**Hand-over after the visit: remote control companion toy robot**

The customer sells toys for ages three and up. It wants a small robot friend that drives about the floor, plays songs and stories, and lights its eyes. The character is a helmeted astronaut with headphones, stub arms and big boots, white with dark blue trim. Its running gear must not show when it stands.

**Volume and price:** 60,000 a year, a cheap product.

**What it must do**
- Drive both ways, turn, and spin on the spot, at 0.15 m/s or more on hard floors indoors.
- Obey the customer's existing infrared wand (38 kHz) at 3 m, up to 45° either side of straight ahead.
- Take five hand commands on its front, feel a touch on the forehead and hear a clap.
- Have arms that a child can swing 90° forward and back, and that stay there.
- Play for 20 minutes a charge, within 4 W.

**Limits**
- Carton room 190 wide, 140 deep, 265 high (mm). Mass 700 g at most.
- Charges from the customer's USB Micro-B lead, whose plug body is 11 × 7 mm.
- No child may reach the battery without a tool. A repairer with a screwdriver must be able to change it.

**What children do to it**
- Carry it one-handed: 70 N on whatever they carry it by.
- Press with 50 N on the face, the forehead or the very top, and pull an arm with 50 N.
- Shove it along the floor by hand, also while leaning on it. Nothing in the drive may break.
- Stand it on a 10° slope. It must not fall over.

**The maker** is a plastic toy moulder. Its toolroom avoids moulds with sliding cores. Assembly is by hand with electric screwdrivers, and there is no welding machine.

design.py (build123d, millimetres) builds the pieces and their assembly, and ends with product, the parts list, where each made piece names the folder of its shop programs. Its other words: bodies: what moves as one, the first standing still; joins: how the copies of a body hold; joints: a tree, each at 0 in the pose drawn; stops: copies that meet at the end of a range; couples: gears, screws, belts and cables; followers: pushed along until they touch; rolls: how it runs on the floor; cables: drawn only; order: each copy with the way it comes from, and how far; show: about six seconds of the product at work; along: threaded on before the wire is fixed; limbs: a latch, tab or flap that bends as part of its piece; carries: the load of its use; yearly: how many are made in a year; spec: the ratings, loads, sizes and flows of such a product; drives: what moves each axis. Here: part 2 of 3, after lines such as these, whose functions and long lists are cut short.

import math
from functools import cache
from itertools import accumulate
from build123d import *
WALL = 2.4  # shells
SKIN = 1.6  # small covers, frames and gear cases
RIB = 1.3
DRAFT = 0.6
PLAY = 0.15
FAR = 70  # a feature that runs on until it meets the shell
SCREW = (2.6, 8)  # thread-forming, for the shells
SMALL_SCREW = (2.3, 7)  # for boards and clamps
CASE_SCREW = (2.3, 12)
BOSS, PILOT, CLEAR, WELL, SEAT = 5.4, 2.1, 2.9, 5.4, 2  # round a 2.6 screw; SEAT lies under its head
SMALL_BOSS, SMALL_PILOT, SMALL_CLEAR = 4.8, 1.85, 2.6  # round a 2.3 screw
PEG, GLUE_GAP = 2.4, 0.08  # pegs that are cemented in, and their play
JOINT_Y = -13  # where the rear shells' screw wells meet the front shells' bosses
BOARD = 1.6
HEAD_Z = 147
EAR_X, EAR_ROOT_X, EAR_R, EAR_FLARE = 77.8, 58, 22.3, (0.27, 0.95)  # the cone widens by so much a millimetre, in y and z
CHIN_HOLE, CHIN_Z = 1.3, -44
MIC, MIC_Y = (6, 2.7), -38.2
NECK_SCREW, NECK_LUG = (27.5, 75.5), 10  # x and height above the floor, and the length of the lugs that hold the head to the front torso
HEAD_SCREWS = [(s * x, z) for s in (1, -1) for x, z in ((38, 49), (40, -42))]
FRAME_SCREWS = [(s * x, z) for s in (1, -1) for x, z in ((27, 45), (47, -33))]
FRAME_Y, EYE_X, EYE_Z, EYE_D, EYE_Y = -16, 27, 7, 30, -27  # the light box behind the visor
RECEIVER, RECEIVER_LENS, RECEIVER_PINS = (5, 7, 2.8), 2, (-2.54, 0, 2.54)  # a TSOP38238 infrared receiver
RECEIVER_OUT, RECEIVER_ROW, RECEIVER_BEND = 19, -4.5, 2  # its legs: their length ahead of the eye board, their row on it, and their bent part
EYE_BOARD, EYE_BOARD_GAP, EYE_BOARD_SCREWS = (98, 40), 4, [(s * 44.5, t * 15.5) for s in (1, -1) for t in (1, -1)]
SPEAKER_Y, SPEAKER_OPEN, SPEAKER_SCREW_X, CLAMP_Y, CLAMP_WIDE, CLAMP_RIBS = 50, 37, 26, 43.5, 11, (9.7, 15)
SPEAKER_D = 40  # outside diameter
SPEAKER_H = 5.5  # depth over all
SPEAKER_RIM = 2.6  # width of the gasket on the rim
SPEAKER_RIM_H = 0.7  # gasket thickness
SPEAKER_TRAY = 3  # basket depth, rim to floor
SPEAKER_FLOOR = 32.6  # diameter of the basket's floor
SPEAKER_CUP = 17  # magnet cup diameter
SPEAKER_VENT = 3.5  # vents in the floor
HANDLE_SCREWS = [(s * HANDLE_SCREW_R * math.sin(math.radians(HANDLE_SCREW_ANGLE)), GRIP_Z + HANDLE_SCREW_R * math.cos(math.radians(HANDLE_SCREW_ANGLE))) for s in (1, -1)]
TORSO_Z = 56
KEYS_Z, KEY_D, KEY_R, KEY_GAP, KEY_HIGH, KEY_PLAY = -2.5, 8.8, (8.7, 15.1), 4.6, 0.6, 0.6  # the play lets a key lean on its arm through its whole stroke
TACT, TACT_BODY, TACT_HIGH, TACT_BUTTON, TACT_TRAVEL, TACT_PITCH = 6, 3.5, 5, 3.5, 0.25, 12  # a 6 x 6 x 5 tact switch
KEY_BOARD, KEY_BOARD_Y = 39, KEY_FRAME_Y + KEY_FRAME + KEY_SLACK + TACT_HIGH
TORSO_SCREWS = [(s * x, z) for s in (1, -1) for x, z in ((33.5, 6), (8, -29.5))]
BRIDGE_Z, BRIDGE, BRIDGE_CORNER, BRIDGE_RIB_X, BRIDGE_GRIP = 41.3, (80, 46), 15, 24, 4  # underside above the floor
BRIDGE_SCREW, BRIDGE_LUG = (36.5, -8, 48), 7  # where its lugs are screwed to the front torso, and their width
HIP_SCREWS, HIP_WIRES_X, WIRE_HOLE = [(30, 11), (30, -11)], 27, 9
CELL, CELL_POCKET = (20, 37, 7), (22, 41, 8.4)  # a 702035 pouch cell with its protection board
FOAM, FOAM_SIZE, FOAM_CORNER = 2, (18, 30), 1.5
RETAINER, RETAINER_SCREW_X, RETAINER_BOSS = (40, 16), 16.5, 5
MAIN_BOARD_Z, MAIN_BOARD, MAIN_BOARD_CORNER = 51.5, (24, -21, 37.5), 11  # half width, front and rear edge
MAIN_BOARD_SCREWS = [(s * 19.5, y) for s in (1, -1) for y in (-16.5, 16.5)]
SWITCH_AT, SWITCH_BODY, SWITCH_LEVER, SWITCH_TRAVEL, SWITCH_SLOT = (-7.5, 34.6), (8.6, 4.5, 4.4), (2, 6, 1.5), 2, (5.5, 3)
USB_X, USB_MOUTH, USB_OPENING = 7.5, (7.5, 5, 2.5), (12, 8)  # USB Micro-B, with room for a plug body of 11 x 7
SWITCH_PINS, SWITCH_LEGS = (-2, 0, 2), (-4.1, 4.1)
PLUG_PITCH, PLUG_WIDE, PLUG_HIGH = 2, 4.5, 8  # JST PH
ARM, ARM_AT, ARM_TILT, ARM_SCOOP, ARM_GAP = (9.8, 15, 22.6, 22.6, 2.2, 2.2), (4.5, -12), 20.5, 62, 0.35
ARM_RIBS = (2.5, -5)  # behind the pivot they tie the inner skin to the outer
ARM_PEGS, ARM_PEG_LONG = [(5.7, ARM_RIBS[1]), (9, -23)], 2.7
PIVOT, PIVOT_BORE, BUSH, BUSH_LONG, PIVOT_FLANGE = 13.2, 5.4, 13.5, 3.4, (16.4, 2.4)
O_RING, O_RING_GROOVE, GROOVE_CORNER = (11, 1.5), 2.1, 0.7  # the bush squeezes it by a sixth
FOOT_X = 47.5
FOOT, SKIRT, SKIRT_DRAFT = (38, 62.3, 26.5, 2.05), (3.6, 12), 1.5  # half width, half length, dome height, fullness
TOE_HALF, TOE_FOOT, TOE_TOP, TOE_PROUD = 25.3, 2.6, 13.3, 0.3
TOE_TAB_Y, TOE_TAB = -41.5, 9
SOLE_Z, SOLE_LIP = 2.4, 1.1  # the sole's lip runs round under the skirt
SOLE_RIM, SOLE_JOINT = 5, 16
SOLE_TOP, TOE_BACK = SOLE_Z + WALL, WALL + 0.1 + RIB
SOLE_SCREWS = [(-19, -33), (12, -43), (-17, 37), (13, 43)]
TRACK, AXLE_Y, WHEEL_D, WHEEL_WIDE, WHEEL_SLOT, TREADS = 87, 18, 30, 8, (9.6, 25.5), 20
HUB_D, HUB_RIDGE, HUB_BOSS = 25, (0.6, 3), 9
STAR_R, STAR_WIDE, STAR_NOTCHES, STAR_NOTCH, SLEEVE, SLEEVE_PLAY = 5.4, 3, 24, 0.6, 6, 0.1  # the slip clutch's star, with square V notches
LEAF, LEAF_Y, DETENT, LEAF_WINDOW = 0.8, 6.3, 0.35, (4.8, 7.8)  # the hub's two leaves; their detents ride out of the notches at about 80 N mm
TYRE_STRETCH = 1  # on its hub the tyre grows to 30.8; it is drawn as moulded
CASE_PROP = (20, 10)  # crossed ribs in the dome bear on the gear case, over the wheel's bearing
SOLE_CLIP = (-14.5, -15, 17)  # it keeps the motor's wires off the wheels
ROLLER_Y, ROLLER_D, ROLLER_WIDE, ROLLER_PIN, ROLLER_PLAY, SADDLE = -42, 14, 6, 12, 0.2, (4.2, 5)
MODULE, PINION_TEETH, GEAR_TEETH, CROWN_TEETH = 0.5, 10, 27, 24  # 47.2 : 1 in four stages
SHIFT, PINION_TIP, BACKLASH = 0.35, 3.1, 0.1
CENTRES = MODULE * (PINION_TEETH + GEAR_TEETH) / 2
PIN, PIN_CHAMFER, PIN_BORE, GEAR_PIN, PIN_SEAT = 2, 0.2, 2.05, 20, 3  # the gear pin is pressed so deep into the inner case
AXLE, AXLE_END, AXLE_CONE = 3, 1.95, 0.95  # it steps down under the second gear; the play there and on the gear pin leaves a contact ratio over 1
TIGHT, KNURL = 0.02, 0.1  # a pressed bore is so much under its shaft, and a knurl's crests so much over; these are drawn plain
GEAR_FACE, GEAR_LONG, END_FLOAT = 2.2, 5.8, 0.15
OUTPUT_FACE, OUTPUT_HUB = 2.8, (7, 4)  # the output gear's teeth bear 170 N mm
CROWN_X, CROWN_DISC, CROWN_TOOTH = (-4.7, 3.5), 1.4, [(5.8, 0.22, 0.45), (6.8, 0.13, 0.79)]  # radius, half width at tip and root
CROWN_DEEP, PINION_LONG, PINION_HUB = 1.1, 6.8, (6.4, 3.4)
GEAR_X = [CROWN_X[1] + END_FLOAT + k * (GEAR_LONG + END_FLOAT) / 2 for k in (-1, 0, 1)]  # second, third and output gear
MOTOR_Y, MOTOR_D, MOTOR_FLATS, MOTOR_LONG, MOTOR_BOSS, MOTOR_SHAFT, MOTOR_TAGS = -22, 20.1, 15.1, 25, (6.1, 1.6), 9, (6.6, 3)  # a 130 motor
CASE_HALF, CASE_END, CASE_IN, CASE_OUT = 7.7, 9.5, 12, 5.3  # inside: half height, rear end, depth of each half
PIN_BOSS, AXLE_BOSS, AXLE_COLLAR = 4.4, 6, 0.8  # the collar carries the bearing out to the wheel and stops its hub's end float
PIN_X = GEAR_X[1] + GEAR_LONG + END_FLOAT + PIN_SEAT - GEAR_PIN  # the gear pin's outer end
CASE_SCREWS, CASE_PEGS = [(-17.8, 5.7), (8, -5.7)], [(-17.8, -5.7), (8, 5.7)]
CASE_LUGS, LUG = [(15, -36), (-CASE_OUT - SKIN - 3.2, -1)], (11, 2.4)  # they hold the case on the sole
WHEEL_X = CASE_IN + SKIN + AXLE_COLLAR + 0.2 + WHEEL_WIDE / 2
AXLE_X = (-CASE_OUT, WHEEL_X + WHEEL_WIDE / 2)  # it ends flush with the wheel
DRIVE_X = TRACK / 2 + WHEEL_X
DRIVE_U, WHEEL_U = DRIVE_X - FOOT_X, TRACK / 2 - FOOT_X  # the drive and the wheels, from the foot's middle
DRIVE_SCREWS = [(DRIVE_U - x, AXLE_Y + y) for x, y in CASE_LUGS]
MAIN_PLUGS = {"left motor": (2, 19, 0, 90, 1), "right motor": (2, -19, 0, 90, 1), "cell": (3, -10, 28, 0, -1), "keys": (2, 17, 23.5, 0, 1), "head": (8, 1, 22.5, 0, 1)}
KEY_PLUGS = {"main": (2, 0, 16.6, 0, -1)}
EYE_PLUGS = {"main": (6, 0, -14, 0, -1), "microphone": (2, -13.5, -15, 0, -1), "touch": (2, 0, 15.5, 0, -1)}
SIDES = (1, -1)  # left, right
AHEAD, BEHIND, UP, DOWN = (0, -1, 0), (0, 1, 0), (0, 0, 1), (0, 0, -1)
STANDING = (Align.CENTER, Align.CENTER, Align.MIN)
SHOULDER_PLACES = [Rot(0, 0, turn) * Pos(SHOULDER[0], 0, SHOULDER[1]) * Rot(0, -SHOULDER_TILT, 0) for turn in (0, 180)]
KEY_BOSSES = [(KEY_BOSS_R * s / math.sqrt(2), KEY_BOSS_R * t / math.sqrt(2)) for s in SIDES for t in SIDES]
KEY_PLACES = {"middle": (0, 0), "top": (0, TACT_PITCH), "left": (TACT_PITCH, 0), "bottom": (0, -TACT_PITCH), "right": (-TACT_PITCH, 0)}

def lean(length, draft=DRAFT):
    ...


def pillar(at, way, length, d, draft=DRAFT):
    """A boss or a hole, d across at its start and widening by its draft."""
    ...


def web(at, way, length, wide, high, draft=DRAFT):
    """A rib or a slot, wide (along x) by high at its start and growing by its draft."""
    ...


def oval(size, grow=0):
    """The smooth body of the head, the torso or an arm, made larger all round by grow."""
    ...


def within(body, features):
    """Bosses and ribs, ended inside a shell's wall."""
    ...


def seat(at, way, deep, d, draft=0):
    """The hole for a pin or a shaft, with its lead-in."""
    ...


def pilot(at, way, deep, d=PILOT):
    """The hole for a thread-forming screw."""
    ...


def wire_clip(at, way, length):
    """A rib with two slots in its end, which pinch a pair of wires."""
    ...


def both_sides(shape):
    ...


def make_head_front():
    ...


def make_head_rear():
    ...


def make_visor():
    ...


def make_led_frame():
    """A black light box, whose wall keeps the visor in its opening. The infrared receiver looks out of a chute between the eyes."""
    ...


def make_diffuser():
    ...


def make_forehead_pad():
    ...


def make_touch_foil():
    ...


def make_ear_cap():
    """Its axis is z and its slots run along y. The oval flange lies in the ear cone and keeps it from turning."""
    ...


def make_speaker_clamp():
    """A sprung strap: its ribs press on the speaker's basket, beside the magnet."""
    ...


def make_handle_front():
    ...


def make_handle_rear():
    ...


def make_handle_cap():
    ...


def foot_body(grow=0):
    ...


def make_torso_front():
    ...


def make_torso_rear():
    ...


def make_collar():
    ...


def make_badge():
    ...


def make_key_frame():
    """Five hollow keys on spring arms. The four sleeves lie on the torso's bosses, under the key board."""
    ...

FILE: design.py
def cell_slot(grow=0):
    """It is open behind, so that the cell slides out once the rear torso is off."""
    return web((0, 2, WALL), DOWN, CELL_POCKET[2] + grow, CELL_POCKET[0] + 0.3 + 2 * grow, CELL_POCKET[1] + 4.3 + 2 * grow, -1)


def make_hip_bridge():
    """Its underside is z = 0. It joins the feet, holds the cell in a pocket and carries the main board. Two forked lugs take its screws."""
    post = MAIN_BOARD_Z - BRIDGE_Z
    lug_x, lug_y, screw_z = BRIDGE_SCREW[0], BRIDGE_SCREW[1] + WALL / 2, BRIDGE_SCREW[2] - BRIDGE_Z
    lug_top = screw_z + BRIDGE_LUG / 2
    with BuildPart() as bridge:
        with BuildSketch():
            RectangleRounded(*BRIDGE, BRIDGE_CORNER)
        extrude(amount=WALL)
        with BuildSketch():
            RectangleRounded(CELL_POCKET[0] + 2 * SKIN + 0.3, CELL_POCKET[1] + 2 * SKIN + 0.3, 0.8)
        extrude(amount=WALL - CELL_POCKET[2] - SKIN, taper=1)
        add(cell_slot(), mode=Mode.SUBTRACT)
        add([pillar((x, y, post), DOWN, post - WALL, SMALL_BOSS) for x, y in MAIN_BOARD_SCREWS])
        add(both_sides(web((lug_x, lug_y, lug_top), DOWN, lug_top - WALL, BRIDGE_LUG - 0.6, WALL - 0.1)))
        add(both_sides(web((lug_x, lug_y, screw_z - CLEAR / 2), UP, BRIDGE_LUG, CLEAR, 2 * WALL)), mode=Mode.SUBTRACT)
        add([pillar((s * RETAINER_SCREW_X, 0, -RETAINER_BOSS), UP, RETAINER_BOSS, SMALL_BOSS) for s in SIDES])
        add([hole for x, y in MAIN_BOARD_SCREWS for hole in pilot((x, y, post), DOWN, post - WALL, SMALL_PILOT)], mode=Mode.SUBTRACT)
        add([hole for s in SIDES for hole in pilot((s * RETAINER_SCREW_X, 0, WALL), DOWN, WALL + RETAINER_BOSS - 1.3, SMALL_PILOT)], mode=Mode.SUBTRACT)
        with BuildSketch():
            with Locations(*[(s * x, y) for s in SIDES for x, y in HIP_SCREWS]):
                Circle(CLEAR / 2)
            with Locations(*[(s * HIP_WIRES_X, 0) for s in SIDES]):
                Circle(WIRE_HOLE / 2)
        extrude(amount=WALL, mode=Mode.SUBTRACT)
    return bridge.part


def make_cell_retainer():
    with BuildPart() as retainer:
        with BuildSketch():
            RectangleRounded(*RETAINER, 3)
            with Locations(*[(s * RETAINER_SCREW_X, 0) for s in SIDES]):
                Circle(SMALL_CLEAR / 2, mode=Mode.SUBTRACT)
        extrude(amount=SKIN)
    return retainer.part


def make_cell_foam():
    """It is squeezed under the cell."""
    with BuildPart() as foam:
        with BuildSketch():
            RectangleRounded(*FOAM_SIZE, FOAM_CORNER)
        extrude(amount=FOAM)
    return foam.part


# ======== Arms

def arm_scoop(grow):
    """The hollow on the arm's inner side, which clears the torso at every angle."""
    return pillar((ARM_GAP - ARM_SCOOP, 1, 0), AHEAD, 20, 2 * (ARM_SCOOP + grow), 1)


@cache
def arm_body(grow=0):
    with BuildPart() as body:
        add(oval(ARM, grow).moved(Pos(ARM_AT[0], 0, ARM_AT[1]) * Rot(0, -ARM_TILT, 0)))
        split(bisect_by=Plane.XZ)
        add(arm_scoop(-grow), mode=Mode.SUBTRACT)
    return body.part


@cache
def arm_half():
    groove, flange, (flange_d, flange_thick) = -BUSH_LONG / 2 - 0.1, -BUSH_LONG - 0.2, PIVOT_FLANGE
    with BuildPart() as half:
        with BuildSketch() as pivot:
            Polygon((1, PIVOT_BORE / 2), (1, PIVOT / 2), (groove + O_RING_GROOVE / 2, PIVOT / 2), (groove + O_RING_GROOVE / 2, O_RING[0] / 2), (groove - O_RING_GROOVE / 2, O_RING[0] / 2),
                    (groove - O_RING_GROOVE / 2, PIVOT / 2), (flange, PIVOT / 2), (flange - 0.2, flange_d / 2), (flange - flange_thick + 0.2, flange_d / 2), (flange - flange_thick, PIVOT_BORE / 2), align=None)
            fillet(pivot.vertices().group_by(Axis.Y)[1], GROOVE_CORNER)
        revolve(axis=Axis.X)
        split(bisect_by=Plane.XZ)
        add(arm_body())
        add(arm_body(-SKIN), mode=Mode.SUBTRACT)
        add(within(arm_body(-SKIN / 2), [web((0, 0, z), AHEAD, 20, 40, RIB) for z in ARM_RIBS]))
    return half.part


def arm_posts(d):
    return within(arm_body(-SKIN / 2), [pillar((x, 0, z), AHEAD, 20, d, 1) for x, z in ARM_PEGS])


def make_arm_peg_half():
    with BuildPart() as arm:
        add(arm_half())
        add(arm_posts(PIN + 0.6))
        add([pillar((x, 0, z), BEHIND, ARM_PEG_LONG, PIN - GLUE_GAP, 0) for x, z in ARM_PEGS])
    return arm.part


def make_arm_socket_half():
    with BuildPart() as arm:
        add(arm_half())
        add(arm_posts(2 * PIN))
        add([pillar((x, 0, z), AHEAD, 8, PIN + 0.1, -1) for x, z in ARM_PEGS], mode=Mode.SUBTRACT)
        mirror(about=Plane.XZ, mode=Mode.REPLACE)
    return arm.part


# ======== Feet

def above(z):
    return web((0, 0, z), UP, FAR, 200, 200, 0)


def toe_block(half, z0, z1):
    return web((0, -FOOT[1] + 5, z0), UP, z1 - z0, 2 * half, 50, -1)


def dome_height(x, y):
    """Inside the dome."""
    half, long, high, full = FOOT
    return SKIRT[1] + (high - WALL) * (1 - math.hypot(x / (half - WALL), y / (long - WALL)) ** full) ** (1 / full)


def hip_posts():
    return [pillar((x - FOOT_X, y, BRIDGE_Z), DOWN, 15, BOSS, 1) for x, y in HIP_SCREWS]


@cache
def make_left_foot():
    with BuildPart() as foot:
        add(foot_body())
        add(hip_posts())
        add(foot_body(-WALL), mode=Mode.SUBTRACT)
        add(above(SKIRT[0]), mode=Mode.INTERSECT)
        add(toe_block(TOE_HALF + PLAY, SKIRT[0] - 0.5, TOE_TOP + 0.1), mode=Mode.SUBTRACT)
        posts = [pillar((x, y, SOLE_JOINT), UP, 30, BOSS) for x, y in SOLE_SCREWS]
        posts += [web((WHEEL_U + s * (ROLLER_PIN / 2 - 1.3), ROLLER_Y, (ROLLER_D + PIN) / 2 + 0.05), UP, 30, RIB, SADDLE[1], 0.5) for s in SIDES]  # they bear on the support wheel's pin
        prop_x, prop_z = DRIVE_U - CASE_IN - SKIN / 2, WHEEL_D / 2 + CASE_HALF + SKIN - 0.05
        posts += [web((prop_x, AXLE_Y, prop_z), UP, 30, RIB, CASE_PROP[0]), web((prop_x + CASE_PROP[1] / 2, AXLE_Y, prop_z + 0.5), UP, 30, CASE_PROP[1], RIB)]
        add(within(foot_body(-WALL / 2), posts))
        add([hole for x, y in SOLE_SCREWS for hole in pilot((x, y, SOLE_JOINT), UP, dome_height(x, y) - SOLE_JOINT - 1.5)], mode=Mode.SUBTRACT)
        add([hole for x, y in HIP_SCREWS for hole in pilot((x - FOOT_X, y, BRIDGE_Z), DOWN, 6.3)], mode=Mode.SUBTRACT)
        add(pillar((HIP_WIRES_X - FOOT_X, 0, SKIRT[1]), UP, 30, WIRE_HOLE, 0), mode=Mode.SUBTRACT)
    return foot.part


def make_right_foot():
    with BuildPart() as foot:
        add(make_left_foot())
        mirror(about=Plane.YZ, mode=Mode.REPLACE)
    return foot.part


def make_toe_strip():
    """A tab at each end lies behind the skirt, between it and the sole's rim."""
    notch = toe_block(TOE_HALF, TOE_FOOT, TOE_TOP)
    across_tabs = web((0, 0, -1), UP, 20, 2 * FOOT[0], TOE_TAB, 0).moved(Pos(0, TOE_TAB_Y, 0) * Rot(1, 0, 0))
    with BuildPart() as strip:
        add(foot_body(TOE_PROUD).intersect(notch))
        add(foot_body(-WALL + 0.1), mode=Mode.SUBTRACT)
        with BuildPart() as tabs:
            add(foot_body(-WALL - 0.1).intersect(toe_block(FOOT[0], SKIRT[0], TOE_TOP)))
            add(foot_body(-WALL + 0.5).intersect(notch))
            add(across_tabs & above(SOLE_TOP + 0.05), mode=Mode.INTERSECT)
            add(foot_body(-TOE_BACK), mode=Mode.SUBTRACT)
    return strip.part


def sole_ring(inset, z):
    half = FOOT[0] - inset + lean(SKIRT[1] - z, SKIRT_DRAFT)
    return Wire([Edge.make_ellipse(half * (FOOT[1] - inset) / (FOOT[0] - inset), half, Plane((0, 0, z), x_dir=BEHIND))])


def sole_wells(grow=0):
    return [pillar((x, y, SOLE_JOINT - SEAT + grow), DOWN, SOLE_JOINT, WELL + 2 * grow, 1) for x, y in SOLE_SCREWS]


@cache
def make_left_sole():
    rim_top, lug_z = SOLE_TOP + SOLE_RIM, (WHEEL_D - LUG[1]) / 2
    with BuildPart() as sole:
        add(Solid.make_loft([sole_ring(0.1, z) for z in (SOLE_Z, SOLE_Z + SOLE_LIP)], ruled=True))
        add(toe_block(TOE_HALF + PLAY, SOLE_Z, SOLE_TOP), mode=Mode.SUBTRACT)
        add(Solid.make_loft([sole_ring(WALL + PLAY, z) for z in (SOLE_Z, SOLE_TOP)], ruled=True))
        add(Solid.make_loft([sole_ring(TOE_BACK + 0.1, z) for z in (SOLE_TOP, rim_top)], ruled=True))
        add(Solid.make_loft([sole_ring(TOE_BACK + 0.1 + RIB + more, z) for z, more in ((SOLE_TOP, 0.3), (rim_top, 0))], ruled=True), mode=Mode.SUBTRACT)
        add([pillar((x, y, SOLE_JOINT), DOWN, SOLE_JOINT - SOLE_TOP, WELL + 2 * RIB, 1) for x, y in SOLE_SCREWS])
        add([pillar((x, y, lug_z), DOWN, lug_z - SOLE_TOP, BOSS) for x, y in DRIVE_SCREWS])
        add([web((DRIVE_U - 2, AXLE_Y + y, SOLE_TOP), UP, WHEEL_D / 2 - CASE_HALF - SKIN - 0.05 - SOLE_TOP, 16, RIB, 0) for y in (-40, -20, 5)])  # the gear case lies on these
        add(wire_clip(SOLE_CLIP, DOWN, SOLE_CLIP[2] - SOLE_TOP))
        for s in SIDES:
            add(web((WHEEL_U + s * (ROLLER_WIDE / 2 + 0.3 + SADDLE[0] / 2), ROLLER_Y, SOLE_TOP), UP, (ROLLER_D + PIN) / 2 - 0.1 - SOLE_TOP, *SADDLE, -1))
        with BuildSketch(Plane.YZ.offset(WHEEL_U)):
            with Locations((ROLLER_Y, ROLLER_D / 2 + 2)):
                SlotCenterToCenter(4, PIN + 0.06, rotation=90)
        extrude(amount=ROLLER_PIN / 2 + PLAY, both=True, mode=Mode.SUBTRACT)
        add([hole for x, y in DRIVE_SCREWS for hole in pilot((x, y, lug_z), DOWN, lug_z - SOLE_TOP)], mode=Mode.SUBTRACT)
        add(sole_wells(), mode=Mode.SUBTRACT)
        with BuildSketch():
            with Locations(*SOLE_SCREWS):
                Circle(CLEAR / 2)
            with Locations((WHEEL_U, AXLE_Y)):
                RectangleRounded(*WHEEL_SLOT, 1)
            with Locations((WHEEL_U, ROLLER_Y)):
                Rectangle(ROLLER_WIDE + 0.6, ROLLER_D + 1)
        extrude(amount=SOLE_JOINT, mode=Mode.SUBTRACT)
    return sole.part


def make_right_sole():
    with BuildPart() as sole:
        add(make_left_sole())
        mirror(about=Plane.YZ, mode=Mode.REPLACE)
    return sole.part


# ======== Drive

def gear_outline(teeth, shift, tip):
    """Involute teeth of 20 degrees, the first on +x."""
    pressure, pitch = math.radians(20), MODULE * teeth / 2
    base, root = pitch * math.cos(pressure), pitch - MODULE * (1.25 - shift)
    involute = lambda r: math.tan(a := math.acos(min(base / r, 1))) - a
    half = lambda r: (MODULE * (math.pi / 2 + 2 * shift * math.tan(pressure)) - BACKLASH / 2) / (2 * pitch) + involute(pitch) - involute(r)
    spot = lambda r, a: (r * math.cos(a), r * math.sin(a))
    start, edges = max(base, root), []
    flank = [start + (tip - start) * f for f in (0, 0.4, 1)]
    for k in range(teeth):
        turn, gap = 2 * math.pi * k / teeth, 2 * math.pi / teeth
        for s in SIDES:
            edges.append(Edge.make_three_point_arc(*[spot(r, turn + s * half(r)) for r in flank]))
            edges.append(Edge.make_line(spot(root, turn + s * half(start)), spot(start, turn + s * half(start))))
        edges.append(Edge.make_line(spot(tip, turn - half(tip)), spot(tip, turn + half(tip))))
        edges.append(Edge.make_line(spot(root, turn + half(start)), spot(root, turn + gap - half(start))))
    return Face(Wire(edges))


def pinion_teeth(z0, z1):
    return Solid.extrude(gear_outline(PINION_TEETH, SHIFT, PINION_TIP), (0, 0, z1 - z0)).moved(Pos(0, 0, z0))


def wheel_teeth(face=GEAR_FACE):
    return Solid.extrude(gear_outline(GEAR_TEETH, -SHIFT, MODULE * (GEAR_TEETH / 2 + 1 - SHIFT)), (0, 0, face))


def bore(z0, z1, d):
    """A hole along z with a lead-in at each end."""
    return [pillar((0, 0, z0), UP, z1 - z0, d, 0), pillar((0, 0, z0), UP, 0.3, d + 0.4, -40), pillar((0, 0, z1), DOWN, 0.3, d + 0.4, -40)]


def make_motor_pinion():
    """Only its plain hub is pressed on the shaft's knurl; the teeth's part is a slip fit, so that their roots bear no hoop stress."""
    hub_d, hub_long = PINION_HUB
    with BuildPart() as pinion:
        add(pillar((0, 0, 0), UP, hub_long, hub_d, -DRAFT))
        add(pinion_teeth(hub_long, PINION_LONG))
        add(bore(0, PINION_LONG, PIN - TIGHT), mode=Mode.SUBTRACT)
        add(pillar((0, 0, hub_long - 0.4), UP, PINION_LONG, PIN + 2 * TIGHT, 0), mode=Mode.SUBTRACT)
    return pinion.part


def make_crown_gear():
    """z = 0 is the plane of the motor's axis."""
    root = CROWN_X[0] + CROWN_DISC
    ends = [Wire.make_polygon([(r, -foot, root - 0.01), (r, foot, root - 0.01), (r, tip, root + CROWN_DEEP), (r, -tip, root + CROWN_DEEP)]) for r, tip, foot in CROWN_TOOTH]
    with BuildPart() as crown:
        add(pillar((0, 0, CROWN_X[0]), UP, CROWN_DISC, 2 * CROWN_TOOTH[1][0] + 0.14, 0))
        with PolarLocations(0, CROWN_TEETH):
            add(Solid.make_loft(ends, ruled=True))
        add(pinion_teeth(root, CROWN_X[1]))
        add(bore(*CROWN_X, PIN_BORE), mode=Mode.SUBTRACT)
    return crown.part


def make_compound_gear():
    with BuildPart() as gear:
        add(wheel_teeth())
        add(pinion_teeth(GEAR_FACE, GEAR_LONG))
        add(bore(0, GEAR_LONG, PIN_BORE), mode=Mode.SUBTRACT)
    return gear.part


def make_output_gear():
    hub_d, long = OUTPUT_HUB
    with BuildPart() as gear:
        add(wheel_teeth(OUTPUT_FACE))
        add(pillar((0, 0, 0), UP, long, hub_d, 0))
        add(bore(0, long, AXLE - TIGHT), mode=Mode.SUBTRACT)
    return gear.part


def steel_pin(long):
    with BuildPart() as pin:
        Cylinder(PIN / 2, long, align=STANDING)
        chamfer(pin.edges().filter_by(GeomType.CIRCLE), PIN_CHAMFER)
    return pin.part


def axle_profile():
    """Radius and height, from the thin end that the second gear runs on."""
    step, long, thin, thick = GEAR_X[2] - AXLE_X[0], AXLE_X[1] - AXLE_X[0], AXLE_END / 2, AXLE / 2
    return [(0, 0), (thin - PIN_CHAMFER, 0), (thin, PIN_CHAMFER), (thin, step), (thick, step + AXLE_CONE), (thick, long - PIN_CHAMFER), (thick - PIN_CHAMFER, long), (0, long)]


def make_axle():
    """Knurled under the output gear and the clutch star."""
    with BuildPart() as axle:
        with BuildSketch(Plane.XZ):
            Polygon(*axle_profile(), align=None)
        revolve(axis=Axis.Z)
    return axle.part


def make_clutch_star():
    """It is pressed on the axle. The hub rides on its sleeve, and is driven by two detents in its notches."""
    half = WHEEL_WIDE / 2
    with BuildPart() as star:
        with BuildSketch(Plane.XY.offset(half)):
            Circle(STAR_R)
            with PolarLocations(STAR_R, STAR_NOTCHES):
                RegularPolygon(STAR_NOTCH, 4, mode=Mode.SUBTRACT)
        extrude(amount=-STAR_WIDE)
        Cylinder(SLEEVE / 2, WHEEL_WIDE)
        chamfer(star.edges().group_by(Axis.Z)[0], 0.3)
        add(bore(-half, half, AXLE - TIGHT), mode=Mode.SUBTRACT)
    return star.part


def rim_line(radius):
    """Half of the hub's rim, or of the tyre's bore, from its edge to the middle of the ridge."""
    high, wide = HUB_RIDGE
    return [(radius - 0.4, WHEEL_WIDE / 2), (radius, WHEEL_WIDE / 2 - 0.4), (radius + 0.05, wide / 2), (radius + high, wide / 2 - high), (radius + high + 0.02, 0)]


def leaf_windows(z0, z1, grow=0):
    """The slots in the hub's web under its leaves."""
    inner, outer = LEAF_WINDOW
    with BuildSketch(Plane.XY.offset(z0)) as windows:
        Circle(HUB_D / 2 - SKIN - 0.1 + grow)
        with Locations(*[(0, s * (inner + outer) / 2) for s in SIDES]):
            Rectangle(HUB_D, outer - inner + 2 * grow, mode=Mode.INTERSECT)
    return [Solid.extrude(face, (0, 0, z1 - z0)) for face in windows.sketch.faces()]


def make_wheel_hub():
    """The ridge round its rim keeps the tyre on. Its two leaves give way and let it slip on the star when the robot is pushed."""
    rim, boss, half = HUB_D / 2, HUB_BOSS / 2, WHEEL_WIDE / 2
    under_star, nose = half - STAR_WIDE - END_FLOAT, STAR_R - STAR_NOTCH - TIGHT
    with BuildPart() as hub:
        with BuildSketch(Plane.XZ):
            Polygon((0, under_star), (0, -half), (boss - 0.1, -half), (boss, -SKIN / 2), (rim - SKIN - 0.1, -SKIN / 2), (rim - SKIN, -half), *((r, -z) for r, z in rim_line(rim)),
                    *rim_line(rim)[-2::-1], (rim - SKIN, half), (rim - SKIN - 0.1, under_star - 0.2), (boss, under_star - 0.2), (boss - 0.1, under_star), align=None)
        revolve(axis=Axis.Z)
        add(leaf_windows(-half, half - STAR_WIDE), mode=Mode.SUBTRACT)
        with BuildSketch(Plane.XY.offset(half)):
            with Locations((0, LEAF_Y)):
                Rectangle(HUB_D, LEAF)
            flank = [(STAR_R - DETENT - nose, STAR_R - DETENT), (LEAF_Y - LEAF / 2 - nose, LEAF_Y - LEAF / 2)]
            Polygon(*flank, *((-x, y) for x, y in flank[::-1]), align=None)
            Circle(rim - SKIN / 2, mode=Mode.INTERSECT)
            mirror(about=Plane.XZ)
        extrude(amount=-STAR_WIDE)
        add(bore(-half, under_star, SLEEVE + SLEEVE_PLAY), mode=Mode.SUBTRACT)
    return hub.part


def make_tyre():
    """As moulded; it is stretched onto the hub."""
    with BuildPart() as tyre:
        with BuildSketch(Plane.XZ) as profile:
            Polygon((WHEEL_D / 2, 0), (WHEEL_D / 2, WHEEL_WIDE / 2), *rim_line((HUB_D - TYRE_STRETCH) / 2), align=None)
            fillet(profile.vertices().group_by(Axis.X)[-1].sort_by(Axis.Y)[-1], 0.8)
        revolve(axis=Axis.Z)
        mirror(about=Plane.XY)
        with PolarLocations(WHEEL_D / 2, TREADS, 180 / TREADS):
            Cylinder(0.5, WHEEL_WIDE, mode=Mode.SUBTRACT)
    return tyre.part


def make_support_wheel():
    """Crowned and slippery, so that it skids sideways when the robot spins."""
    half, radius = ROLLER_WIDE / 2, ROLLER_D / 2
    with BuildPart() as wheel:
        with BuildSketch(Plane.XZ):
            with BuildLine():
                ThreePointArc((radius - 0.8, -half + 0.6), (radius, 0), (radius - 0.8, half - 0.6))
                side = Polyline((radius - 0.8, half - 0.6), (radius - 2, half - 0.6), (radius - 2.1, SKIN / 2), (PIN + 0.4, SKIN / 2), (PIN + 0.3, half), (0, half), (0, 0))
                mirror(side, about=Plane.XZ)
            make_face()
        revolve(axis=Axis.Z)
        add(bore(-half, half, PIN + ROLLER_PLAY), mode=Mode.SUBTRACT)
    return wheel.part


def motor_outline(grow):
    with BuildSketch() as outline:
        Circle(MOTOR_D / 2 + grow)
        Rectangle(2 * MOTOR_D, MOTOR_FLATS + 2 * grow, mode=Mode.INTERSECT)
    return outline.face()


def motor_bay(grow, y0, y1):
    """The motor's can with draft on its flats and ends, as one half of the case holds it."""
    with BuildPart() as bay:
        add(pillar((0, y0 - 1, 0), BEHIND, y1 - y0 + 2, MOTOR_D + 2 * grow + 0.2, 0))
        with BuildSketch(Plane.YZ):
            with Locations(((y0 + y1) / 2, 0)):
                Rectangle(y1 - y0, 2 * (CASE_HALF + grow))
        extrude(amount=15, both=True, taper=DRAFT, mode=Mode.INTERSECT)
    return bay.part

def case_room(side, grow=0):
    """The hollow of one half: the gear room, with a block left in each corner, and the motor's bay."""
    deep, front = (CASE_IN if side > 0 else CASE_OUT) + grow, MOTOR_Y + SKIN - grow
    with BuildPart() as room:
        with BuildSketch(Plane.YZ):
            with Locations(((front + CASE_END + grow) / 2, 0)):
                RectangleRounded(CASE_END + grow - front, 2 * (CASE_HALF + grow), 0.5 + grow)
            if not grow:
                for y, z in CASE_SCREWS + CASE_PEGS:
                    with Locations((y + math.copysign(2, y), z + math.copysign(2, z))):
                        RectangleRounded(8.2, 8.2, 2.09, mode=Mode.SUBTRACT)
        extrude(amount=side * deep, taper=DRAFT)
        add(motor_bay(grow, MOTOR_Y - MOTOR_LONG - 0.13 - grow, MOTOR_Y + 0.13 + grow))
        split(bisect_by=Plane.YZ, keep=Keep.TOP if side > 0 else Keep.BOTTOM)
    return room.part


def case_openings(grow=0):
    """For the motor's front boss, and for its terminals."""
    rear = MOTOR_Y - MOTOR_LONG
    return [pillar((0, MOTOR_Y - 1, 0), BEHIND, SKIN + 2, MOTOR_BOSS[0] + 0.1 + 2 * grow, 0), web((0, rear + 1, 0), AHEAD, SKIN + 3, 2 * (MOTOR_TAGS[0] + 1.4 + grow), MOTOR_BOSS[0] + 0.5 + 2 * grow, 0)]


def case_half(side):
    lug_x, lug_y = CASE_LUGS[side < 0]
    with BuildPart() as half:
        add(case_room(side, SKIN))
        with BuildSketch(Plane.YZ.offset(lug_x - side * 5.2)):
            with Locations((lug_y, 0)):
                Rectangle(LUG[0], LUG[1] + 2 * lean(5.2))
        extrude(amount=side * 8, taper=DRAFT)
        with BuildSketch():
            with Locations((lug_x + side * 3, lug_y)):
                SlotCenterToCenter(6, CLEAR)
        extrude(amount=LUG[1], both=True, mode=Mode.SUBTRACT)
        add(case_room(side), mode=Mode.SUBTRACT)
        add(case_openings(), mode=Mode.SUBTRACT)
    return half.part


def make_inner_gear_case():
    """The gears are stacked in this half, on the pin and the axle that stand in it. Their end float ends on the bosses."""
    out, pin_face, axle_face = (1, 0, 0), PIN_X + GEAR_PIN - PIN_SEAT, GEAR_X[2] + OUTPUT_HUB[1] + END_FLOAT
    bearing = CASE_IN + SKIN + AXLE_COLLAR - axle_face
    with BuildPart() as case:
        add(case_half(1))
        add(pillar((pin_face, -CENTRES, 0), out, CASE_IN - pin_face, PIN_BOSS))
        add(pillar((axle_face, 0, 0), out, bearing, AXLE_BOSS, 0))
        add(pillar((CASE_IN + SKIN, 0, 0), out, AXLE_COLLAR, HUB_BOSS, 0))  # the hub's boss bears on it, so that the tyre stays off the sole
        add(seat((pin_face, -CENTRES, 0), out, PIN_SEAT, PIN - TIGHT), mode=Mode.SUBTRACT)
        add(seat((axle_face, 0, 0), out, bearing, AXLE + KNURL + 0.05), mode=Mode.SUBTRACT)  # the greased bearing; it passes the knurl
        add([hole for y, z in CASE_SCREWS + CASE_PEGS for hole in pilot((0, y, z), out, CASE_IN, SMALL_PILOT)], mode=Mode.SUBTRACT)
    return case.part


def make_outer_gear_case():
    """The lid: a lead-in finds the pin and the axle."""
    out, pin_face, axle_face = (-1, 0, 0), CROWN_X[0] - END_FLOAT, GEAR_X[0] - END_FLOAT
    pin_hole = pin_face - PIN_X + 2 * END_FLOAT
    with BuildPart() as case:
        add(case_half(-1))
        add(pillar((pin_face, -CENTRES, 0), out, pin_hole + RIB, PIN_BOSS, 0))
        add(pillar((axle_face, 0, 0), out, CASE_OUT + axle_face, 2 * PIN))
        add(seat((pin_face, -CENTRES, 0), out, pin_hole, PIN_BORE), mode=Mode.SUBTRACT)
        add(seat((axle_face, 0, 0), out, CASE_OUT + axle_face + 0.5, PIN_BORE), mode=Mode.SUBTRACT)
        add([pillar((0, y, z), (1, 0, 0), 2.5, SMALL_PILOT - 0.1, -2) for y, z in CASE_PEGS])
        add([pillar((x, y, z), (-1, 0, 0), CASE_OUT + SKIN, SMALL_CLEAR - 0.2, 1) for x, places in ((0, CASE_SCREWS), (-SKIN, CASE_PEGS)) for y, z in places], mode=Mode.SUBTRACT)
    return case.part


# ======== Boards

def make_main_board():
    with BuildPart() as board:
        with BuildSketch():
            Polygon(*main_board_outline(), align=None)
            for d, places in ((SMALL_CLEAR, MAIN_BOARD_SCREWS), *((d, [(SWITCH_AT[0] + x, SWITCH_AT[1]) for x in row]) for d, row in ((0.9, SWITCH_PINS), (1.5, SWITCH_LEGS)))):
                with Locations(*places):
                    Circle(d / 2, mode=Mode.SUBTRACT)
        extrude(amount=BOARD)
    return board.part


def main_board_outline():
    half, front, rear = MAIN_BOARD
    left = [(half - 1, front), (half, front + 1), (half, rear - MAIN_BOARD_CORNER), (half - MAIN_BOARD_CORNER, rear)]
    return left + [(-x, y) for x, y in left[::-1]]


def board_outline(wide, high, corner=1.5):
    left = [(wide / 2 - corner, -high / 2), (wide / 2, corner - high / 2), (wide / 2, high / 2 - corner), (wide / 2 - corner, high / 2)]
    return left + [(-x, y) for x, y in left[::-1]]


def plain_board(wide, high, screws):
    with BuildPart() as board:
        with BuildSketch():
            Polygon(*board_outline(wide, high), align=None)
            with Locations(*screws):
                Circle(SMALL_CLEAR / 2, mode=Mode.SUBTRACT)
        extrude(amount=BOARD)
    return board.part


def make_key_board():
    with BuildPart() as board:
        add(plain_board(KEY_BOARD, KEY_BOARD, KEY_BOSSES))
    return board.part


def make_eye_board():
    with BuildPart() as board:
        add(plain_board(*EYE_BOARD, EYE_BOARD_SCREWS))
        with Locations(*[(x, RECEIVER_ROW, BOARD) for x in RECEIVER_PINS]):
            Hole(0.9 / 2)
    return board.part


# ======== Bought parts

def make_screw(d, long):
    """A pan head with a cross recess, on a thread-forming shank."""
    with BuildPart() as screw:
        with BuildSketch(Plane.XZ):
            Polygon((0, -long), (0.1 * d, -long), (d / 2, 0.8 * d - long), (d / 2, 0), (0.95 * d, 0), (0.95 * d, 0.48 * d), (0.64 * d, 0.83 * d), (0, 0.83 * d), align=None)
        revolve(axis=Axis.Z)
        with BuildSketch(Plane.XY.offset(0.83 * d)):
            for turn in (0, 90):
                Rectangle(d, 0.22 * d, rotation=turn)
        extrude(amount=-0.45 * d, mode=Mode.SUBTRACT)
    return screw.part


def make_motor():
    """Its front is z = 0 and its flats face y."""
    with BuildPart() as motor:
        extrude(motor_outline(0), amount=5 - MOTOR_LONG)
        fillet(motor.faces().sort_by(Axis.Z)[-1].edges(), 0.9)
        extrude(motor_outline(-0.3).moved(Pos(0, 0, -MOTOR_LONG)), amount=5)  # the plastic end cap
        add(pillar((0, 0, -MOTOR_LONG - MOTOR_BOSS[1]), UP, MOTOR_LONG + 2 * MOTOR_BOSS[1], MOTOR_BOSS[0], 0))
        add(pillar((0, 0, -3), UP, 6, PIN + 0.04, 0), mode=Mode.SUBTRACT)
        add([web((s * MOTOR_TAGS[0], 0, -MOTOR_LONG), DOWN, MOTOR_TAGS[1], 0.4, 2, 0) for s in SIDES])
    return motor.part


def make_motor_shaft():
    with BuildPart() as shaft:
        add(steel_pin(MOTOR_SHAFT + 2.9).moved(Pos(0, 0, -2.9)))
    return shaft.part


def make_motor_capacitor():
    """A ceramic disc whose legs are soldered to the motor's terminals."""
    with BuildPart() as capacitor:
        add(pillar((0, 3, -1.2), UP, 2.4, 4, 0))
        for s in SIDES:
            add(pillar((s * (MOTOR_TAGS[0] - 0.2), 0, 0), Vector(-s * (MOTOR_TAGS[0] - 1), 2.5, 0), MOTOR_TAGS[0] - 0.5, 0.4, 0))
    return capacitor.part


def make_speaker_basket():
    a, b, g = SPEAKER_D / 2 - SPEAKER_RIM - 0.8, SPEAKER_FLOOR / 2, -SPEAKER_RIM_H
    with BuildPart() as basket:
        with BuildSketch(Plane.XZ):  # 0.5 mm sheet, pressed to a tray with a flat rim
            with BuildLine():
                Polyline((0, -SPEAKER_TRAY), (b, -SPEAKER_TRAY), (a, g), (SPEAKER_D / 2, g), (SPEAKER_D / 2, g - 0.5), (a + 0.5, g - 0.5), (b + 0.4, -SPEAKER_TRAY - 0.5), (0, -SPEAKER_TRAY - 0.5), close=True)
            make_face()
        revolve(axis=Axis.Z)
        with PolarLocations((SPEAKER_CUP + SPEAKER_FLOOR) / 4, 6):
            Cylinder(SPEAKER_VENT / 2, 100, mode=Mode.SUBTRACT)
        with Locations((0, 0, -SPEAKER_H)):
            Cylinder(SPEAKER_CUP / 2, SPEAKER_H - SPEAKER_TRAY, align=(Align.CENTER, Align.CENTER, Align.MIN))  # the magnet in its cup
        fillet(basket.edges().group_by(Axis.Z)[0], 0.5)
    return basket.part


def make_speaker_cone():
    a, g, c = SPEAKER_D / 2 - SPEAKER_RIM, -SPEAKER_RIM_H, SPEAKER_CUP * 0.36
    roll, low = 0.07 * SPEAKER_D, -SPEAKER_TRAY + 0.6
    with BuildPart() as cone:
        with BuildSketch(Plane.XZ):  # rim, roll, cone and dome: one curve drawn twice, 0.25 mm apart
            with BuildLine():
                for up in (0, 0.25):
                    Line((a - 0.02, g + up), (a - 0.8, g + up))
                    ThreePointArc((a - 0.8, g + up), (a - 0.8 - roll / 2, g + up + 0.1 * roll), (a - 0.8 - roll, g + up))
                    Line((a - 0.8 - roll, g + up), (c, low + up))
                    ThreePointArc((c, low + up), (c / 2, low + up + 0.19 * c), (0, low + up + 0.25 * c))
                Line((a - 0.02, g), (a - 0.02, g + 0.25))
                Line((0, low + 0.25 * c), (0, low + 0.25 * c + 0.25))
            make_face()
        revolve(axis=Axis.Z)
    return cone.part


def make_speaker_gasket():
    with BuildPart() as gasket:
        Cylinder(SPEAKER_D / 2, SPEAKER_RIM_H, align=(Align.CENTER, Align.CENTER, Align.MAX))
        Cylinder(SPEAKER_D / 2 - SPEAKER_RIM, SPEAKER_RIM_H, align=(Align.CENTER, Align.CENTER, Align.MAX), mode=Mode.SUBTRACT)
    return gasket.part


def make_speaker_terminals():
    wide = (SPEAKER_FLOOR - SPEAKER_CUP) / 2 - 0.6
    with BuildPart() as terminals:
        with Locations((0, -(SPEAKER_FLOOR + SPEAKER_CUP) / 4, -SPEAKER_TRAY - 0.5)):
            Box(SPEAKER_CUP * 0.38, wide, 0.6, align=(Align.CENTER, Align.CENTER, Align.MAX))
        with Locations((-SPEAKER_CUP * 0.1, -(SPEAKER_FLOOR + SPEAKER_CUP) / 4, -SPEAKER_TRAY - 1.1), (SPEAKER_CUP * 0.1, -(SPEAKER_FLOOR + SPEAKER_CUP) / 4, -SPEAKER_TRAY - 1.1)):
            Cylinder(min(wide, SPEAKER_CUP * 0.2) * 0.4, 0.2, align=(Align.CENTER, Align.CENTER, Align.MAX))  # solder
    return terminals.part


def make_microphone():
    with BuildPart() as microphone:
        Cylinder(MIC[0] / 2, MIC[1], align=STANDING)
        fillet(microphone.edges().filter_by(GeomType.CIRCLE), 0.2)
        add([pillar((s * PLUG_PITCH / 2, 0, 0), DOWN, 0.2, 1.3, 0) for s in SIDES])
    return microphone.part


def make_infrared_receiver():
    """Its legs stand on z = 0 and are bent under the body, so that the lens looks along +z."""
    wide, high, thick = RECEIVER
    middle, lens = RECEIVER_ROW + RECEIVER_BEND + high / 2, RECEIVER_OUT + thick / 2
    with BuildPart() as receiver:
        with Locations((0, middle, RECEIVER_OUT)):
            Box(wide, high, thick)
        with Locations((0, middle + 0.8, lens)):
            Sphere(RECEIVER_LENS, arc_size1=0, align=STANDING)
        for x in RECEIVER_PINS:
            add(web((x, RECEIVER_ROW, RECEIVER_OUT + 0.15), DOWN, RECEIVER_OUT + BOARD + 1, 0.5, 0.3, 0))
            add(web((x, RECEIVER_ROW, RECEIVER_OUT), BEHIND, RECEIVER_BEND + 1, 0.5, 0.3, 0))
    return receiver.part


def make_cell():
    """Its protection board and thermistor lie under tape at +y."""
    wide, long, high = CELL
    with BuildPart() as cell:
        with Locations((0, -2, 0)):
            Box(wide, long - 4, high, align=STANDING)
        fillet(cell.edges().filter_by(Axis.Y), 2)
        add(web((0, long / 2 - 4, high / 2), BEHIND, 4, wide - 2, 3.6, 0))
    return cell.part


def make_tact_switch():
    with BuildPart() as switch:
        Box(TACT, TACT, TACT_BODY, align=STANDING)
        with GridLocations(TACT + 1.5, 4.5, 2, 2):
            Box(1.5, 0.7, 0.3, align=STANDING)
        add(pillar((0, 0, TACT_BODY), DOWN, 1.3, TACT_BUTTON + 0.2, 0), mode=Mode.SUBTRACT)
    return switch.part


def make_tact_button():
    with BuildPart() as button:
        add(pillar((0, 0, TACT_HIGH), DOWN, TACT_HIGH - TACT_BODY + 1.3 - TACT_TRAVEL, TACT_BUTTON, 0))
        chamfer(button.edges().group_by(Axis.Z)[-1], 0.15)
    return button.part


def make_slide_switch():
    """Its lever points to +y."""
    with BuildPart() as switch:
        Box(*SWITCH_BODY, align=STANDING)
        add(web((0, SWITCH_BODY[1] / 2, SWITCH_BODY[2] / 2), AHEAD, 1, SWITCH_LEVER[0] + SWITCH_TRAVEL + 0.1, SWITCH_LEVER[2] + 0.2, 0), mode=Mode.SUBTRACT)
        add([web((x, 0, 0), DOWN, 3, 0.4, 0.6, 0) for x in SWITCH_PINS + SWITCH_LEGS])
    return switch.part


def make_switch_lever():
    with BuildPart() as lever:
        add(web((-SWITCH_TRAVEL / 2, SWITCH_BODY[1] / 2 - 0.95, SWITCH_BODY[2] / 2), BEHIND, SWITCH_LEVER[1] + 0.95, SWITCH_LEVER[0], SWITCH_LEVER[2], 0))
    return lever.part


def make_usb_socket():
    """USB Micro-B: a mouth of 6.9 x 1.85 at y = 0, facing +y."""
    wide, long, high = USB_MOUTH
    with BuildPart() as socket:
        with BuildSketch(Plane.XZ):
            Polygon((-wide / 2 + 1, 0), (wide / 2 - 1, 0), (wide / 2, 1), (wide / 2, high), (-wide / 2, high), (-wide / 2, 1), align=None)
        extrude(amount=long)
        with BuildSketch(Plane.XZ):
            Polygon((-2.6, 0.3), (2.6, 0.3), (3.45, 1.1), (3.45, 2.15), (-3.45, 2.15), (-3.45, 1.1), align=None)
            with Locations((0, 1.55)):
                Rectangle(5, 0.6, mode=Mode.SUBTRACT)
        extrude(amount=3.5, mode=Mode.SUBTRACT)
    return socket.part


def make_plug(ways):
    """A JST PH header with its keyed plug in it; the wires leave the top."""
    # Only the header is soldered, and the plug pulls out of it; they are drawn as one
    long = PLUG_PITCH * (ways - 1)
    with BuildPart() as plug:
        Box(long + 3.9, PLUG_WIDE, 6, align=STANDING)
        Box(long + 2.8, PLUG_WIDE - 1.3, PLUG_HIGH - 0.8, align=STANDING)
        add(web((0, 0, PLUG_HIGH), DOWN, 0.8, long + 3.8, PLUG_WIDE - 0.6, 0))
        add(web((0, PLUG_WIDE / 2, 2), UP, 4, long - 0.8, 0.6, 0), mode=Mode.SUBTRACT)  # the keyway
    return plug.part


def make_o_ring():
    with BuildPart() as ring:
        Torus(sum(O_RING) / 2, O_RING[1] / 2)
    return ring.part


# ======== Where the pieces lie

HEAD_PLACE, TORSO_PLACE = Pos(0, 0, HEAD_Z), Pos(0, 0, TORSO_Z)
FORWARD, BACKWARD, SIDEWAYS, UPSIDE_DOWN = Rot(90, 0, 0), Rot(-90, 0, 0), Rot(0, 90, 0), Rot(180, 0, 0)  # they turn z to -y, +y, +x and -z
FOOT_PLACES = [Pos(s * FOOT_X, 0, 0) for s in SIDES]
DRIVE_PLACES = [Pos(s * DRIVE_X, AXLE_Y, WHEEL_D / 2) * Rot(0, 90 + 90 * s, 0) for s in SIDES]
MOTOR_PLACES = [drive * Pos(0, MOTOR_Y, 0) * BACKWARD for drive in DRIVE_PLACES]
ARM_PLACES = [TORSO_PLACE * place for place in SHOULDER_PLACES]
MAIN_PLACE = Pos(0, 0, MAIN_BOARD_Z)
KEY_PLACE = TORSO_PLACE * Pos(0, KEY_BOARD_Y + BOARD, KEYS_Z) * FORWARD
EYE_PLACE = HEAD_PLACE * Pos(0, FRAME_Y + SKIN + EYE_BOARD_GAP + BOARD, EYE_Z) * FORWARD
SPEAKER_PLACE = HEAD_PLACE * Pos(0, SPEAKER_Y, 0) * BACKWARD * Rot(0, 0, 180)
MIC_PLACE = HEAD_PLACE * Pos(0, MIC_Y + MIC[1], CHIN_Z) * FORWARD
CELL_Z = BRIDGE_Z + WALL - CELL[2]
PLUGS = {
    (board, name): (ways, place * Pos(x, y, BOARD * (side > 0)) * Rot(0, 90 - 90 * side, 0) * Rot(0, 0, turn))
    for board, place, plugs in (("main", MAIN_PLACE, MAIN_PLUGS), ("key", KEY_PLACE, KEY_PLUGS), ("eye", EYE_PLACE, EYE_PLUGS))
    for name, (ways, x, y, turn, side) in plugs.items()
}


def on_gear_axis(drive, x, y, turn=90):
    return drive * Pos(x, y, 0) * SIDEWAYS * Rot(0, 0, turn)


SCREW_PLACES = {
    "head": [HEAD_PLACE * Pos(x, JOINT_Y + SEAT, z) * BACKWARD for x, z in HEAD_SCREWS],
    "frame": [HEAD_PLACE * Pos(x, FRAME_Y + SKIN, z) * BACKWARD for x, z in FRAME_SCREWS],
    "handle": [HEAD_PLACE * Pos(x, SEAT - 1, z) * BACKWARD for x, z in HANDLE_SCREWS],
    "torso": [TORSO_PLACE * Pos(x, JOINT_Y + SEAT, z) * BACKWARD for x, z in TORSO_SCREWS],
    "neck": [Pos(s * NECK_SCREW[0], SEAT - NECK_LUG, NECK_SCREW[1]) * BACKWARD for s in SIDES],
    "bridge": [Pos(s * BRIDGE_SCREW[0], BRIDGE_SCREW[1] + WALL, BRIDGE_SCREW[2]) * BACKWARD for s in SIDES],
    "hip": [Pos(s * x, y, BRIDGE_Z + WALL) for s in SIDES for x, y in HIP_SCREWS],
    "drive": [Pos(s * (FOOT_X + x), y, (WHEEL_D + LUG[1]) / 2) for s in SIDES for x, y in DRIVE_SCREWS],
    "sole": [Pos(s * (FOOT_X + x), y, SOLE_JOINT - SEAT) * UPSIDE_DOWN for s in SIDES for x, y in SOLE_SCREWS],
}
SMALL_SCREW_PLACES = {
    "eye board": [EYE_PLACE * Pos(x, y, 0) * UPSIDE_DOWN for x, y in EYE_BOARD_SCREWS],
    "speaker": [HEAD_PLACE * Pos(s * SPEAKER_SCREW_X, CLAMP_Y - SKIN, 0) * FORWARD for s in SIDES],
    "key board": [KEY_PLACE * Pos(x, y, 0) * UPSIDE_DOWN for x, y in KEY_BOSSES],
    "main board": [MAIN_PLACE * Pos(x, y, BOARD) for x, y in MAIN_BOARD_SCREWS],
    "retainer": [Pos(s * RETAINER_SCREW_X, 0, BRIDGE_Z + WALL + SKIN) for s in SIDES],
}


def copies(piece, places):
    return [place * piece for place in places]


if __name__ == "__main__":
    assembly = Compound(children=[
        TORSO_PLACE * make_torso_front(),  # Torso front-1
        TORSO_PLACE * make_torso_rear(),  # Torso rear-1
        TORSO_PLACE * make_collar(),  # Collar-1
        TORSO_PLACE * make_badge(),  # Badge-1
        TORSO_PLACE * make_key_frame(),  # Key frame-1
        KEY_PLACE * make_key_board(),  # Key board-1
        *copies(make_tact_switch(), [KEY_PLACE * Pos(x, y, BOARD) for x, y in KEY_PLACES.values()]),  # Tact switch
        *copies(make_tact_button(), [KEY_PLACE * Pos(x, y, BOARD) for x, y in KEY_PLACES.values()]),  # Tact button
        Pos(0, 0, BRIDGE_Z) * make_hip_bridge(),  # Hip bridge-1
        Pos(0, 0, CELL_Z - FOAM) * make_cell_foam(),  # Cell foam-1
        Pos(0, 0, CELL_Z) * make_cell(),  # Cell-1
        Pos(0, 0, BRIDGE_Z + WALL) * make_cell_retainer(),  # Cell retainer-1
        MAIN_PLACE * make_main_board(),  # Main board-1
        MAIN_PLACE * Pos(*SWITCH_AT, BOARD) * make_slide_switch(),  # Power switch-1
        MAIN_PLACE * Pos(*SWITCH_AT, BOARD) * make_switch_lever(),  # Switch lever-1
        MAIN_PLACE * Pos(USB_X, MAIN_BOARD[2] + 0.7, BOARD) * make_usb_socket(),  # USB socket-1
        *copies(make_plug(2), [place for ways, place in PLUGS.values() if ways == 2]),  # Two-way plug
        *copies(make_plug(3), [place for ways, place in PLUGS.values() if ways == 3]),  # Three-way plug
        *copies(make_plug(6), [place for ways, place in PLUGS.values() if ways == 6]),  # Six-way plug
        *copies(make_plug(8), [place for ways, place in PLUGS.values() if ways == 8]),  # Eight-way plug
        HEAD_PLACE * make_head_front(),  # Head front-1
        HEAD_PLACE * make_head_rear(),  # Head rear-1
        HEAD_PLACE * make_visor(),  # Visor-1
        HEAD_PLACE * make_led_frame(),  # LED frame-1
        *copies(make_diffuser(), [HEAD_PLACE * Pos(s * EYE_X, EYE_Y, EYE_Z) * FORWARD for s in SIDES]),  # Diffuser
        EYE_PLACE * make_eye_board(),  # Eye board-1
        EYE_PLACE * Pos(0, 0, BOARD) * make_infrared_receiver(),  # Infrared receiver-1
        HEAD_PLACE * make_forehead_pad(),  # Forehead pad-1
        HEAD_PLACE * make_touch_foil(),  # Touch foil-1
        MIC_PLACE * make_microphone(),  # Microphone-1
        SPEAKER_PLACE * make_speaker_basket(),  # Speaker basket-1
        SPEAKER_PLACE * make_speaker_cone(),  # Speaker cone-1
        SPEAKER_PLACE * make_speaker_gasket(),  # Speaker gasket-1
        SPEAKER_PLACE * make_speaker_terminals(),  # Speaker terminals-1
        HEAD_PLACE * Pos(0, CLAMP_Y, 0) * BACKWARD * make_speaker_clamp(),  # Speaker clamp-1
        *copies(make_ear_cap(), [HEAD_PLACE * Rot(0, 0, turn) * Pos(EAR_X, 0, 0) * SIDEWAYS for turn in (0, 180)]),  # Ear cap
        HEAD_PLACE * make_handle_front(),  # Handle front-1
        HEAD_PLACE * make_handle_rear(),  # Handle rear-1
        HEAD_PLACE * make_handle_cap(),  # Handle cap-1
        *copies(make_arm_peg_half(), ARM_PLACES),  # Arm peg half
        *copies(make_arm_socket_half(), ARM_PLACES),  # Arm socket half
        *copies(make_o_ring(), [place * Pos(-BUSH_LONG / 2 - 0.1, 0, 0) * SIDEWAYS for place in ARM_PLACES]),  # Shoulder ring
        FOOT_PLACES[0] * make_left_foot(),  # Left foot-1
        FOOT_PLACES[1] * make_right_foot(),  # Right foot-1
        *copies(make_toe_strip(), FOOT_PLACES),  # Toe strip
        FOOT_PLACES[0] * make_left_sole(),  # Left sole-1
        FOOT_PLACES[1] * make_right_sole(),  # Right sole-1
        *copies(make_inner_gear_case(), DRIVE_PLACES),  # Inner gear case
        *copies(make_outer_gear_case(), DRIVE_PLACES),  # Outer gear case
        *copies(make_motor(), MOTOR_PLACES),  # Motor
        *copies(make_motor_shaft(), MOTOR_PLACES),  # Motor shaft
        *copies(make_motor_capacitor(), [place * Pos(0, 0, -MOTOR_LONG - MOTOR_TAGS[1] + 0.3) * Rot(-90, 0, 0) for place in MOTOR_PLACES]),  # Motor capacitor
        *copies(make_motor_pinion(), [place * Pos(0, 0, MOTOR_SHAFT - END_FLOAT - PINION_LONG) * Rot(0, 0, 180 / PINION_TEETH) for place in MOTOR_PLACES]),  # Motor pinion
        *copies(make_crown_gear(), [on_gear_axis(drive, 0, -CENTRES) for drive in DRIVE_PLACES]),  # Crown gear
        *copies(make_compound_gear(), [place for drive in DRIVE_PLACES for place in (on_gear_axis(drive, GEAR_X[0], 0), on_gear_axis(drive, GEAR_X[1], -CENTRES, -90))]),  # Compound gear
        *copies(make_output_gear(), [on_gear_axis(drive, GEAR_X[2], 0) for drive in DRIVE_PLACES]),  # Output gear
        *copies(steel_pin(GEAR_PIN), [on_gear_axis(drive, PIN_X, -CENTRES) for drive in DRIVE_PLACES]),  # Gear pin
        *copies(make_axle(), [on_gear_axis(drive, AXLE_X[0], 0) for drive in DRIVE_PLACES]),  # Axle
        *copies(make_clutch_star(), [on_gear_axis(drive, WHEEL_X, 0) for drive in DRIVE_PLACES]),  # Clutch star
        *copies(make_wheel_hub(), [on_gear_axis(drive, WHEEL_X, 0) for drive in DRIVE_PLACES]),  # Wheel hub
        *copies(make_tyre(), [on_gear_axis(drive, WHEEL_X, 0) for drive in DRIVE_PLACES]),  # Tyre
        *copies(make_support_wheel(), [Pos(s * TRACK / 2, ROLLER_Y, ROLLER_D / 2) * SIDEWAYS for s in SIDES]),  # Support wheel
        *copies(steel_pin(ROLLER_PIN), [Pos((s * TRACK - ROLLER_PIN) / 2, ROLLER_Y, ROLLER_D / 2) * SIDEWAYS for s in SIDES]),  # Support pin
        *copies(make_screw(*SCREW), [place for places in SCREW_PLACES.values() for place in places]),  # Screw
        *copies(make_screw(*SMALL_SCREW), [place for places in SMALL_SCREW_PLACES.values() for place in places]),  # Small screw
        *copies(make_screw(*CASE_SCREW), [drive * Pos(-CASE_OUT - SKIN, y, z) * Rot(0, -90, 0) for drive in DRIVE_PLACES for y, z in CASE_SCREWS]),  # Case screw
    ])


# ======== The product

WHITE, BLUE, BLACK, NATURAL = "#f4f4f2 plastic", "#0e3554 plastic", "black plastic", "#efeadc plastic"
ACETAL = "acetal (POM)"


def made(name, material, finish, **more):
    return {name: {"folder": name.lower().replace(" ", "_"), "material": material, "finish": finish, **more}}


def bought(name, sold_as, material, finish, grams, **more):
    return {name: {"bought": sold_as, "material": material, "finish": finish, "grams": grams, **more}}


MOTOR_NAME = "small brushed DC motor 130, 3.7 V, 6500 rpm, 0.5 A stalled, shaft finely knurled next to its bearing"
SPEAKER_NAME = "small loudspeaker 40 x 5.5, 8 ohm, 1 W"
TACT_NAME = "tactile switch 6 x 6 x 5, surface mount, 1.6 N"
SWITCH_NAME = "slide switch SK12D07VG6, SPDT, 8.6 x 4.4, 2 mm travel, lever 6, right angle"
PIECES = [
    *(made(name, "ABS", WHITE) for name in ("Torso front", "Torso rear", "Head front", "Head rear", "Handle front", "Handle rear", "Arm peg half", "Arm socket half", "Left foot", "Right foot", "Left sole", "Right sole", "Hip bridge", "Cell retainer")),
    *(made(name, "ABS", BLUE) for name in ("Collar", "Badge", "Key frame", "Forehead pad", "Ear cap", "Handle cap", "Toe strip")),
    *(made(name, "ABS", BLACK) for name in ("LED frame", "Inner gear case", "Outer gear case")),
    *(made(name, ACETAL, NATURAL) for name in ("Motor pinion", "Crown gear", "Compound gear", "Output gear", "Clutch star", "Wheel hub", "Support wheel")),
    *(made(name, "FR4", "green") for name in ("Main board", "Key board", "Eye board")),
    made("Speaker clamp", "ABS", WHITE, flexible=True),
    made("Visor", "PC", "#16121f plastic"),
    made("Diffuser", "PET", "white plastic"),
    made("Cell foam", "foam", "black foam"),
    made("Tyre", "rubber NR", "black rubber"),
    made("Axle", "cold-heading steel C10C", "nickel"),
    bought("Motor", MOTOR_NAME, "steel", "zinc steel", 16.6),
    bought("Motor shaft", MOTOR_NAME, "steel", "steel", 0.3),
    bought("Motor capacitor", "ceramic disc capacitor 100 nF 50 V", "ceramic", "#c8782c plastic", 0.1),
    bought("Cell", "lithium polymer pouch cell 702035, 3.7 V, 400 mAh, 5C, with protection board and thermistor", "foil pouch, lithium polymer", "silver foil", 10),
    bought("Speaker basket", SPEAKER_NAME, "zinc steel", "zinc steel", 10.3),
    bought("Speaker cone", SPEAKER_NAME, "paper or polyester film", "black", 0.32, flexible=True),
    bought("Speaker gasket", SPEAKER_NAME, "grey board", "grey", 0.18),
    bought("Speaker terminals", SPEAKER_NAME, "epoxy board with solder pads", "green", 0.07),
    bought("Microphone", "electret microphone, 6 across and 2.7 high, with solder pads", "aluminium", "aluminium", 0.25),
    bought("Infrared receiver", "infrared receiver TSOP38238, 38 kHz, 2.5 to 5.5 V, leaded", "epoxy", BLACK, 0.3),
    bought("Touch foil", "self-adhesive copper foil tape 22 x 18", "copper", "copper", 0.2),
    bought("Tact switch", TACT_NAME, "pa6", BLACK, 0.25),
    bought("Tact button", TACT_NAME, "pom", "grey plastic", 0.03),
    bought("Power switch", SWITCH_NAME, "zinc steel", "zinc steel", 0.37),
    bought("Switch lever", SWITCH_NAME, "pom", BLACK, 0.05),
    bought("USB socket", "USB Micro-B socket, surface mount, 5 V 1.8 A", "stainless steel", "steel", 0.2),
    bought("Two-way plug", "JST PH 2-way connector, header and keyed plug, 2 A", "pa6", NATURAL, 0.2),
    bought("Three-way plug", "JST PH 3-way connector, header and keyed plug, 2 A", "pa6", NATURAL, 0.3),
    bought("Six-way plug", "JST PH 6-way connector, header and keyed plug, 2 A", "pa6", NATURAL, 0.55),
    bought("Eight-way plug", "JST PH 8-way connector, header and keyed plug, 2 A", "pa6", NATURAL, 0.7),
    {"Shoulder ring": {"bought": "ORING 11x1.5"}, "Gear pin": {"bought": "ISO2338 2x20"}, "Support pin": {"bought": "ISO2338 2x12"}},
    {"Screw": {"bought": "TAPPING 2.6x8"}, "Small screw": {"bought": "TAPPING 2.3x7"}, "Case screw": {"bought": "TAPPING 2.3x12"}},
]
NAMED_SIDES = list(zip(("left", "right"), SIDES, (1, 2)))  # name, sign of x, number of the copy


def named(piece, *numbers):
    return [f"{piece}-{n}" for n in numbers]
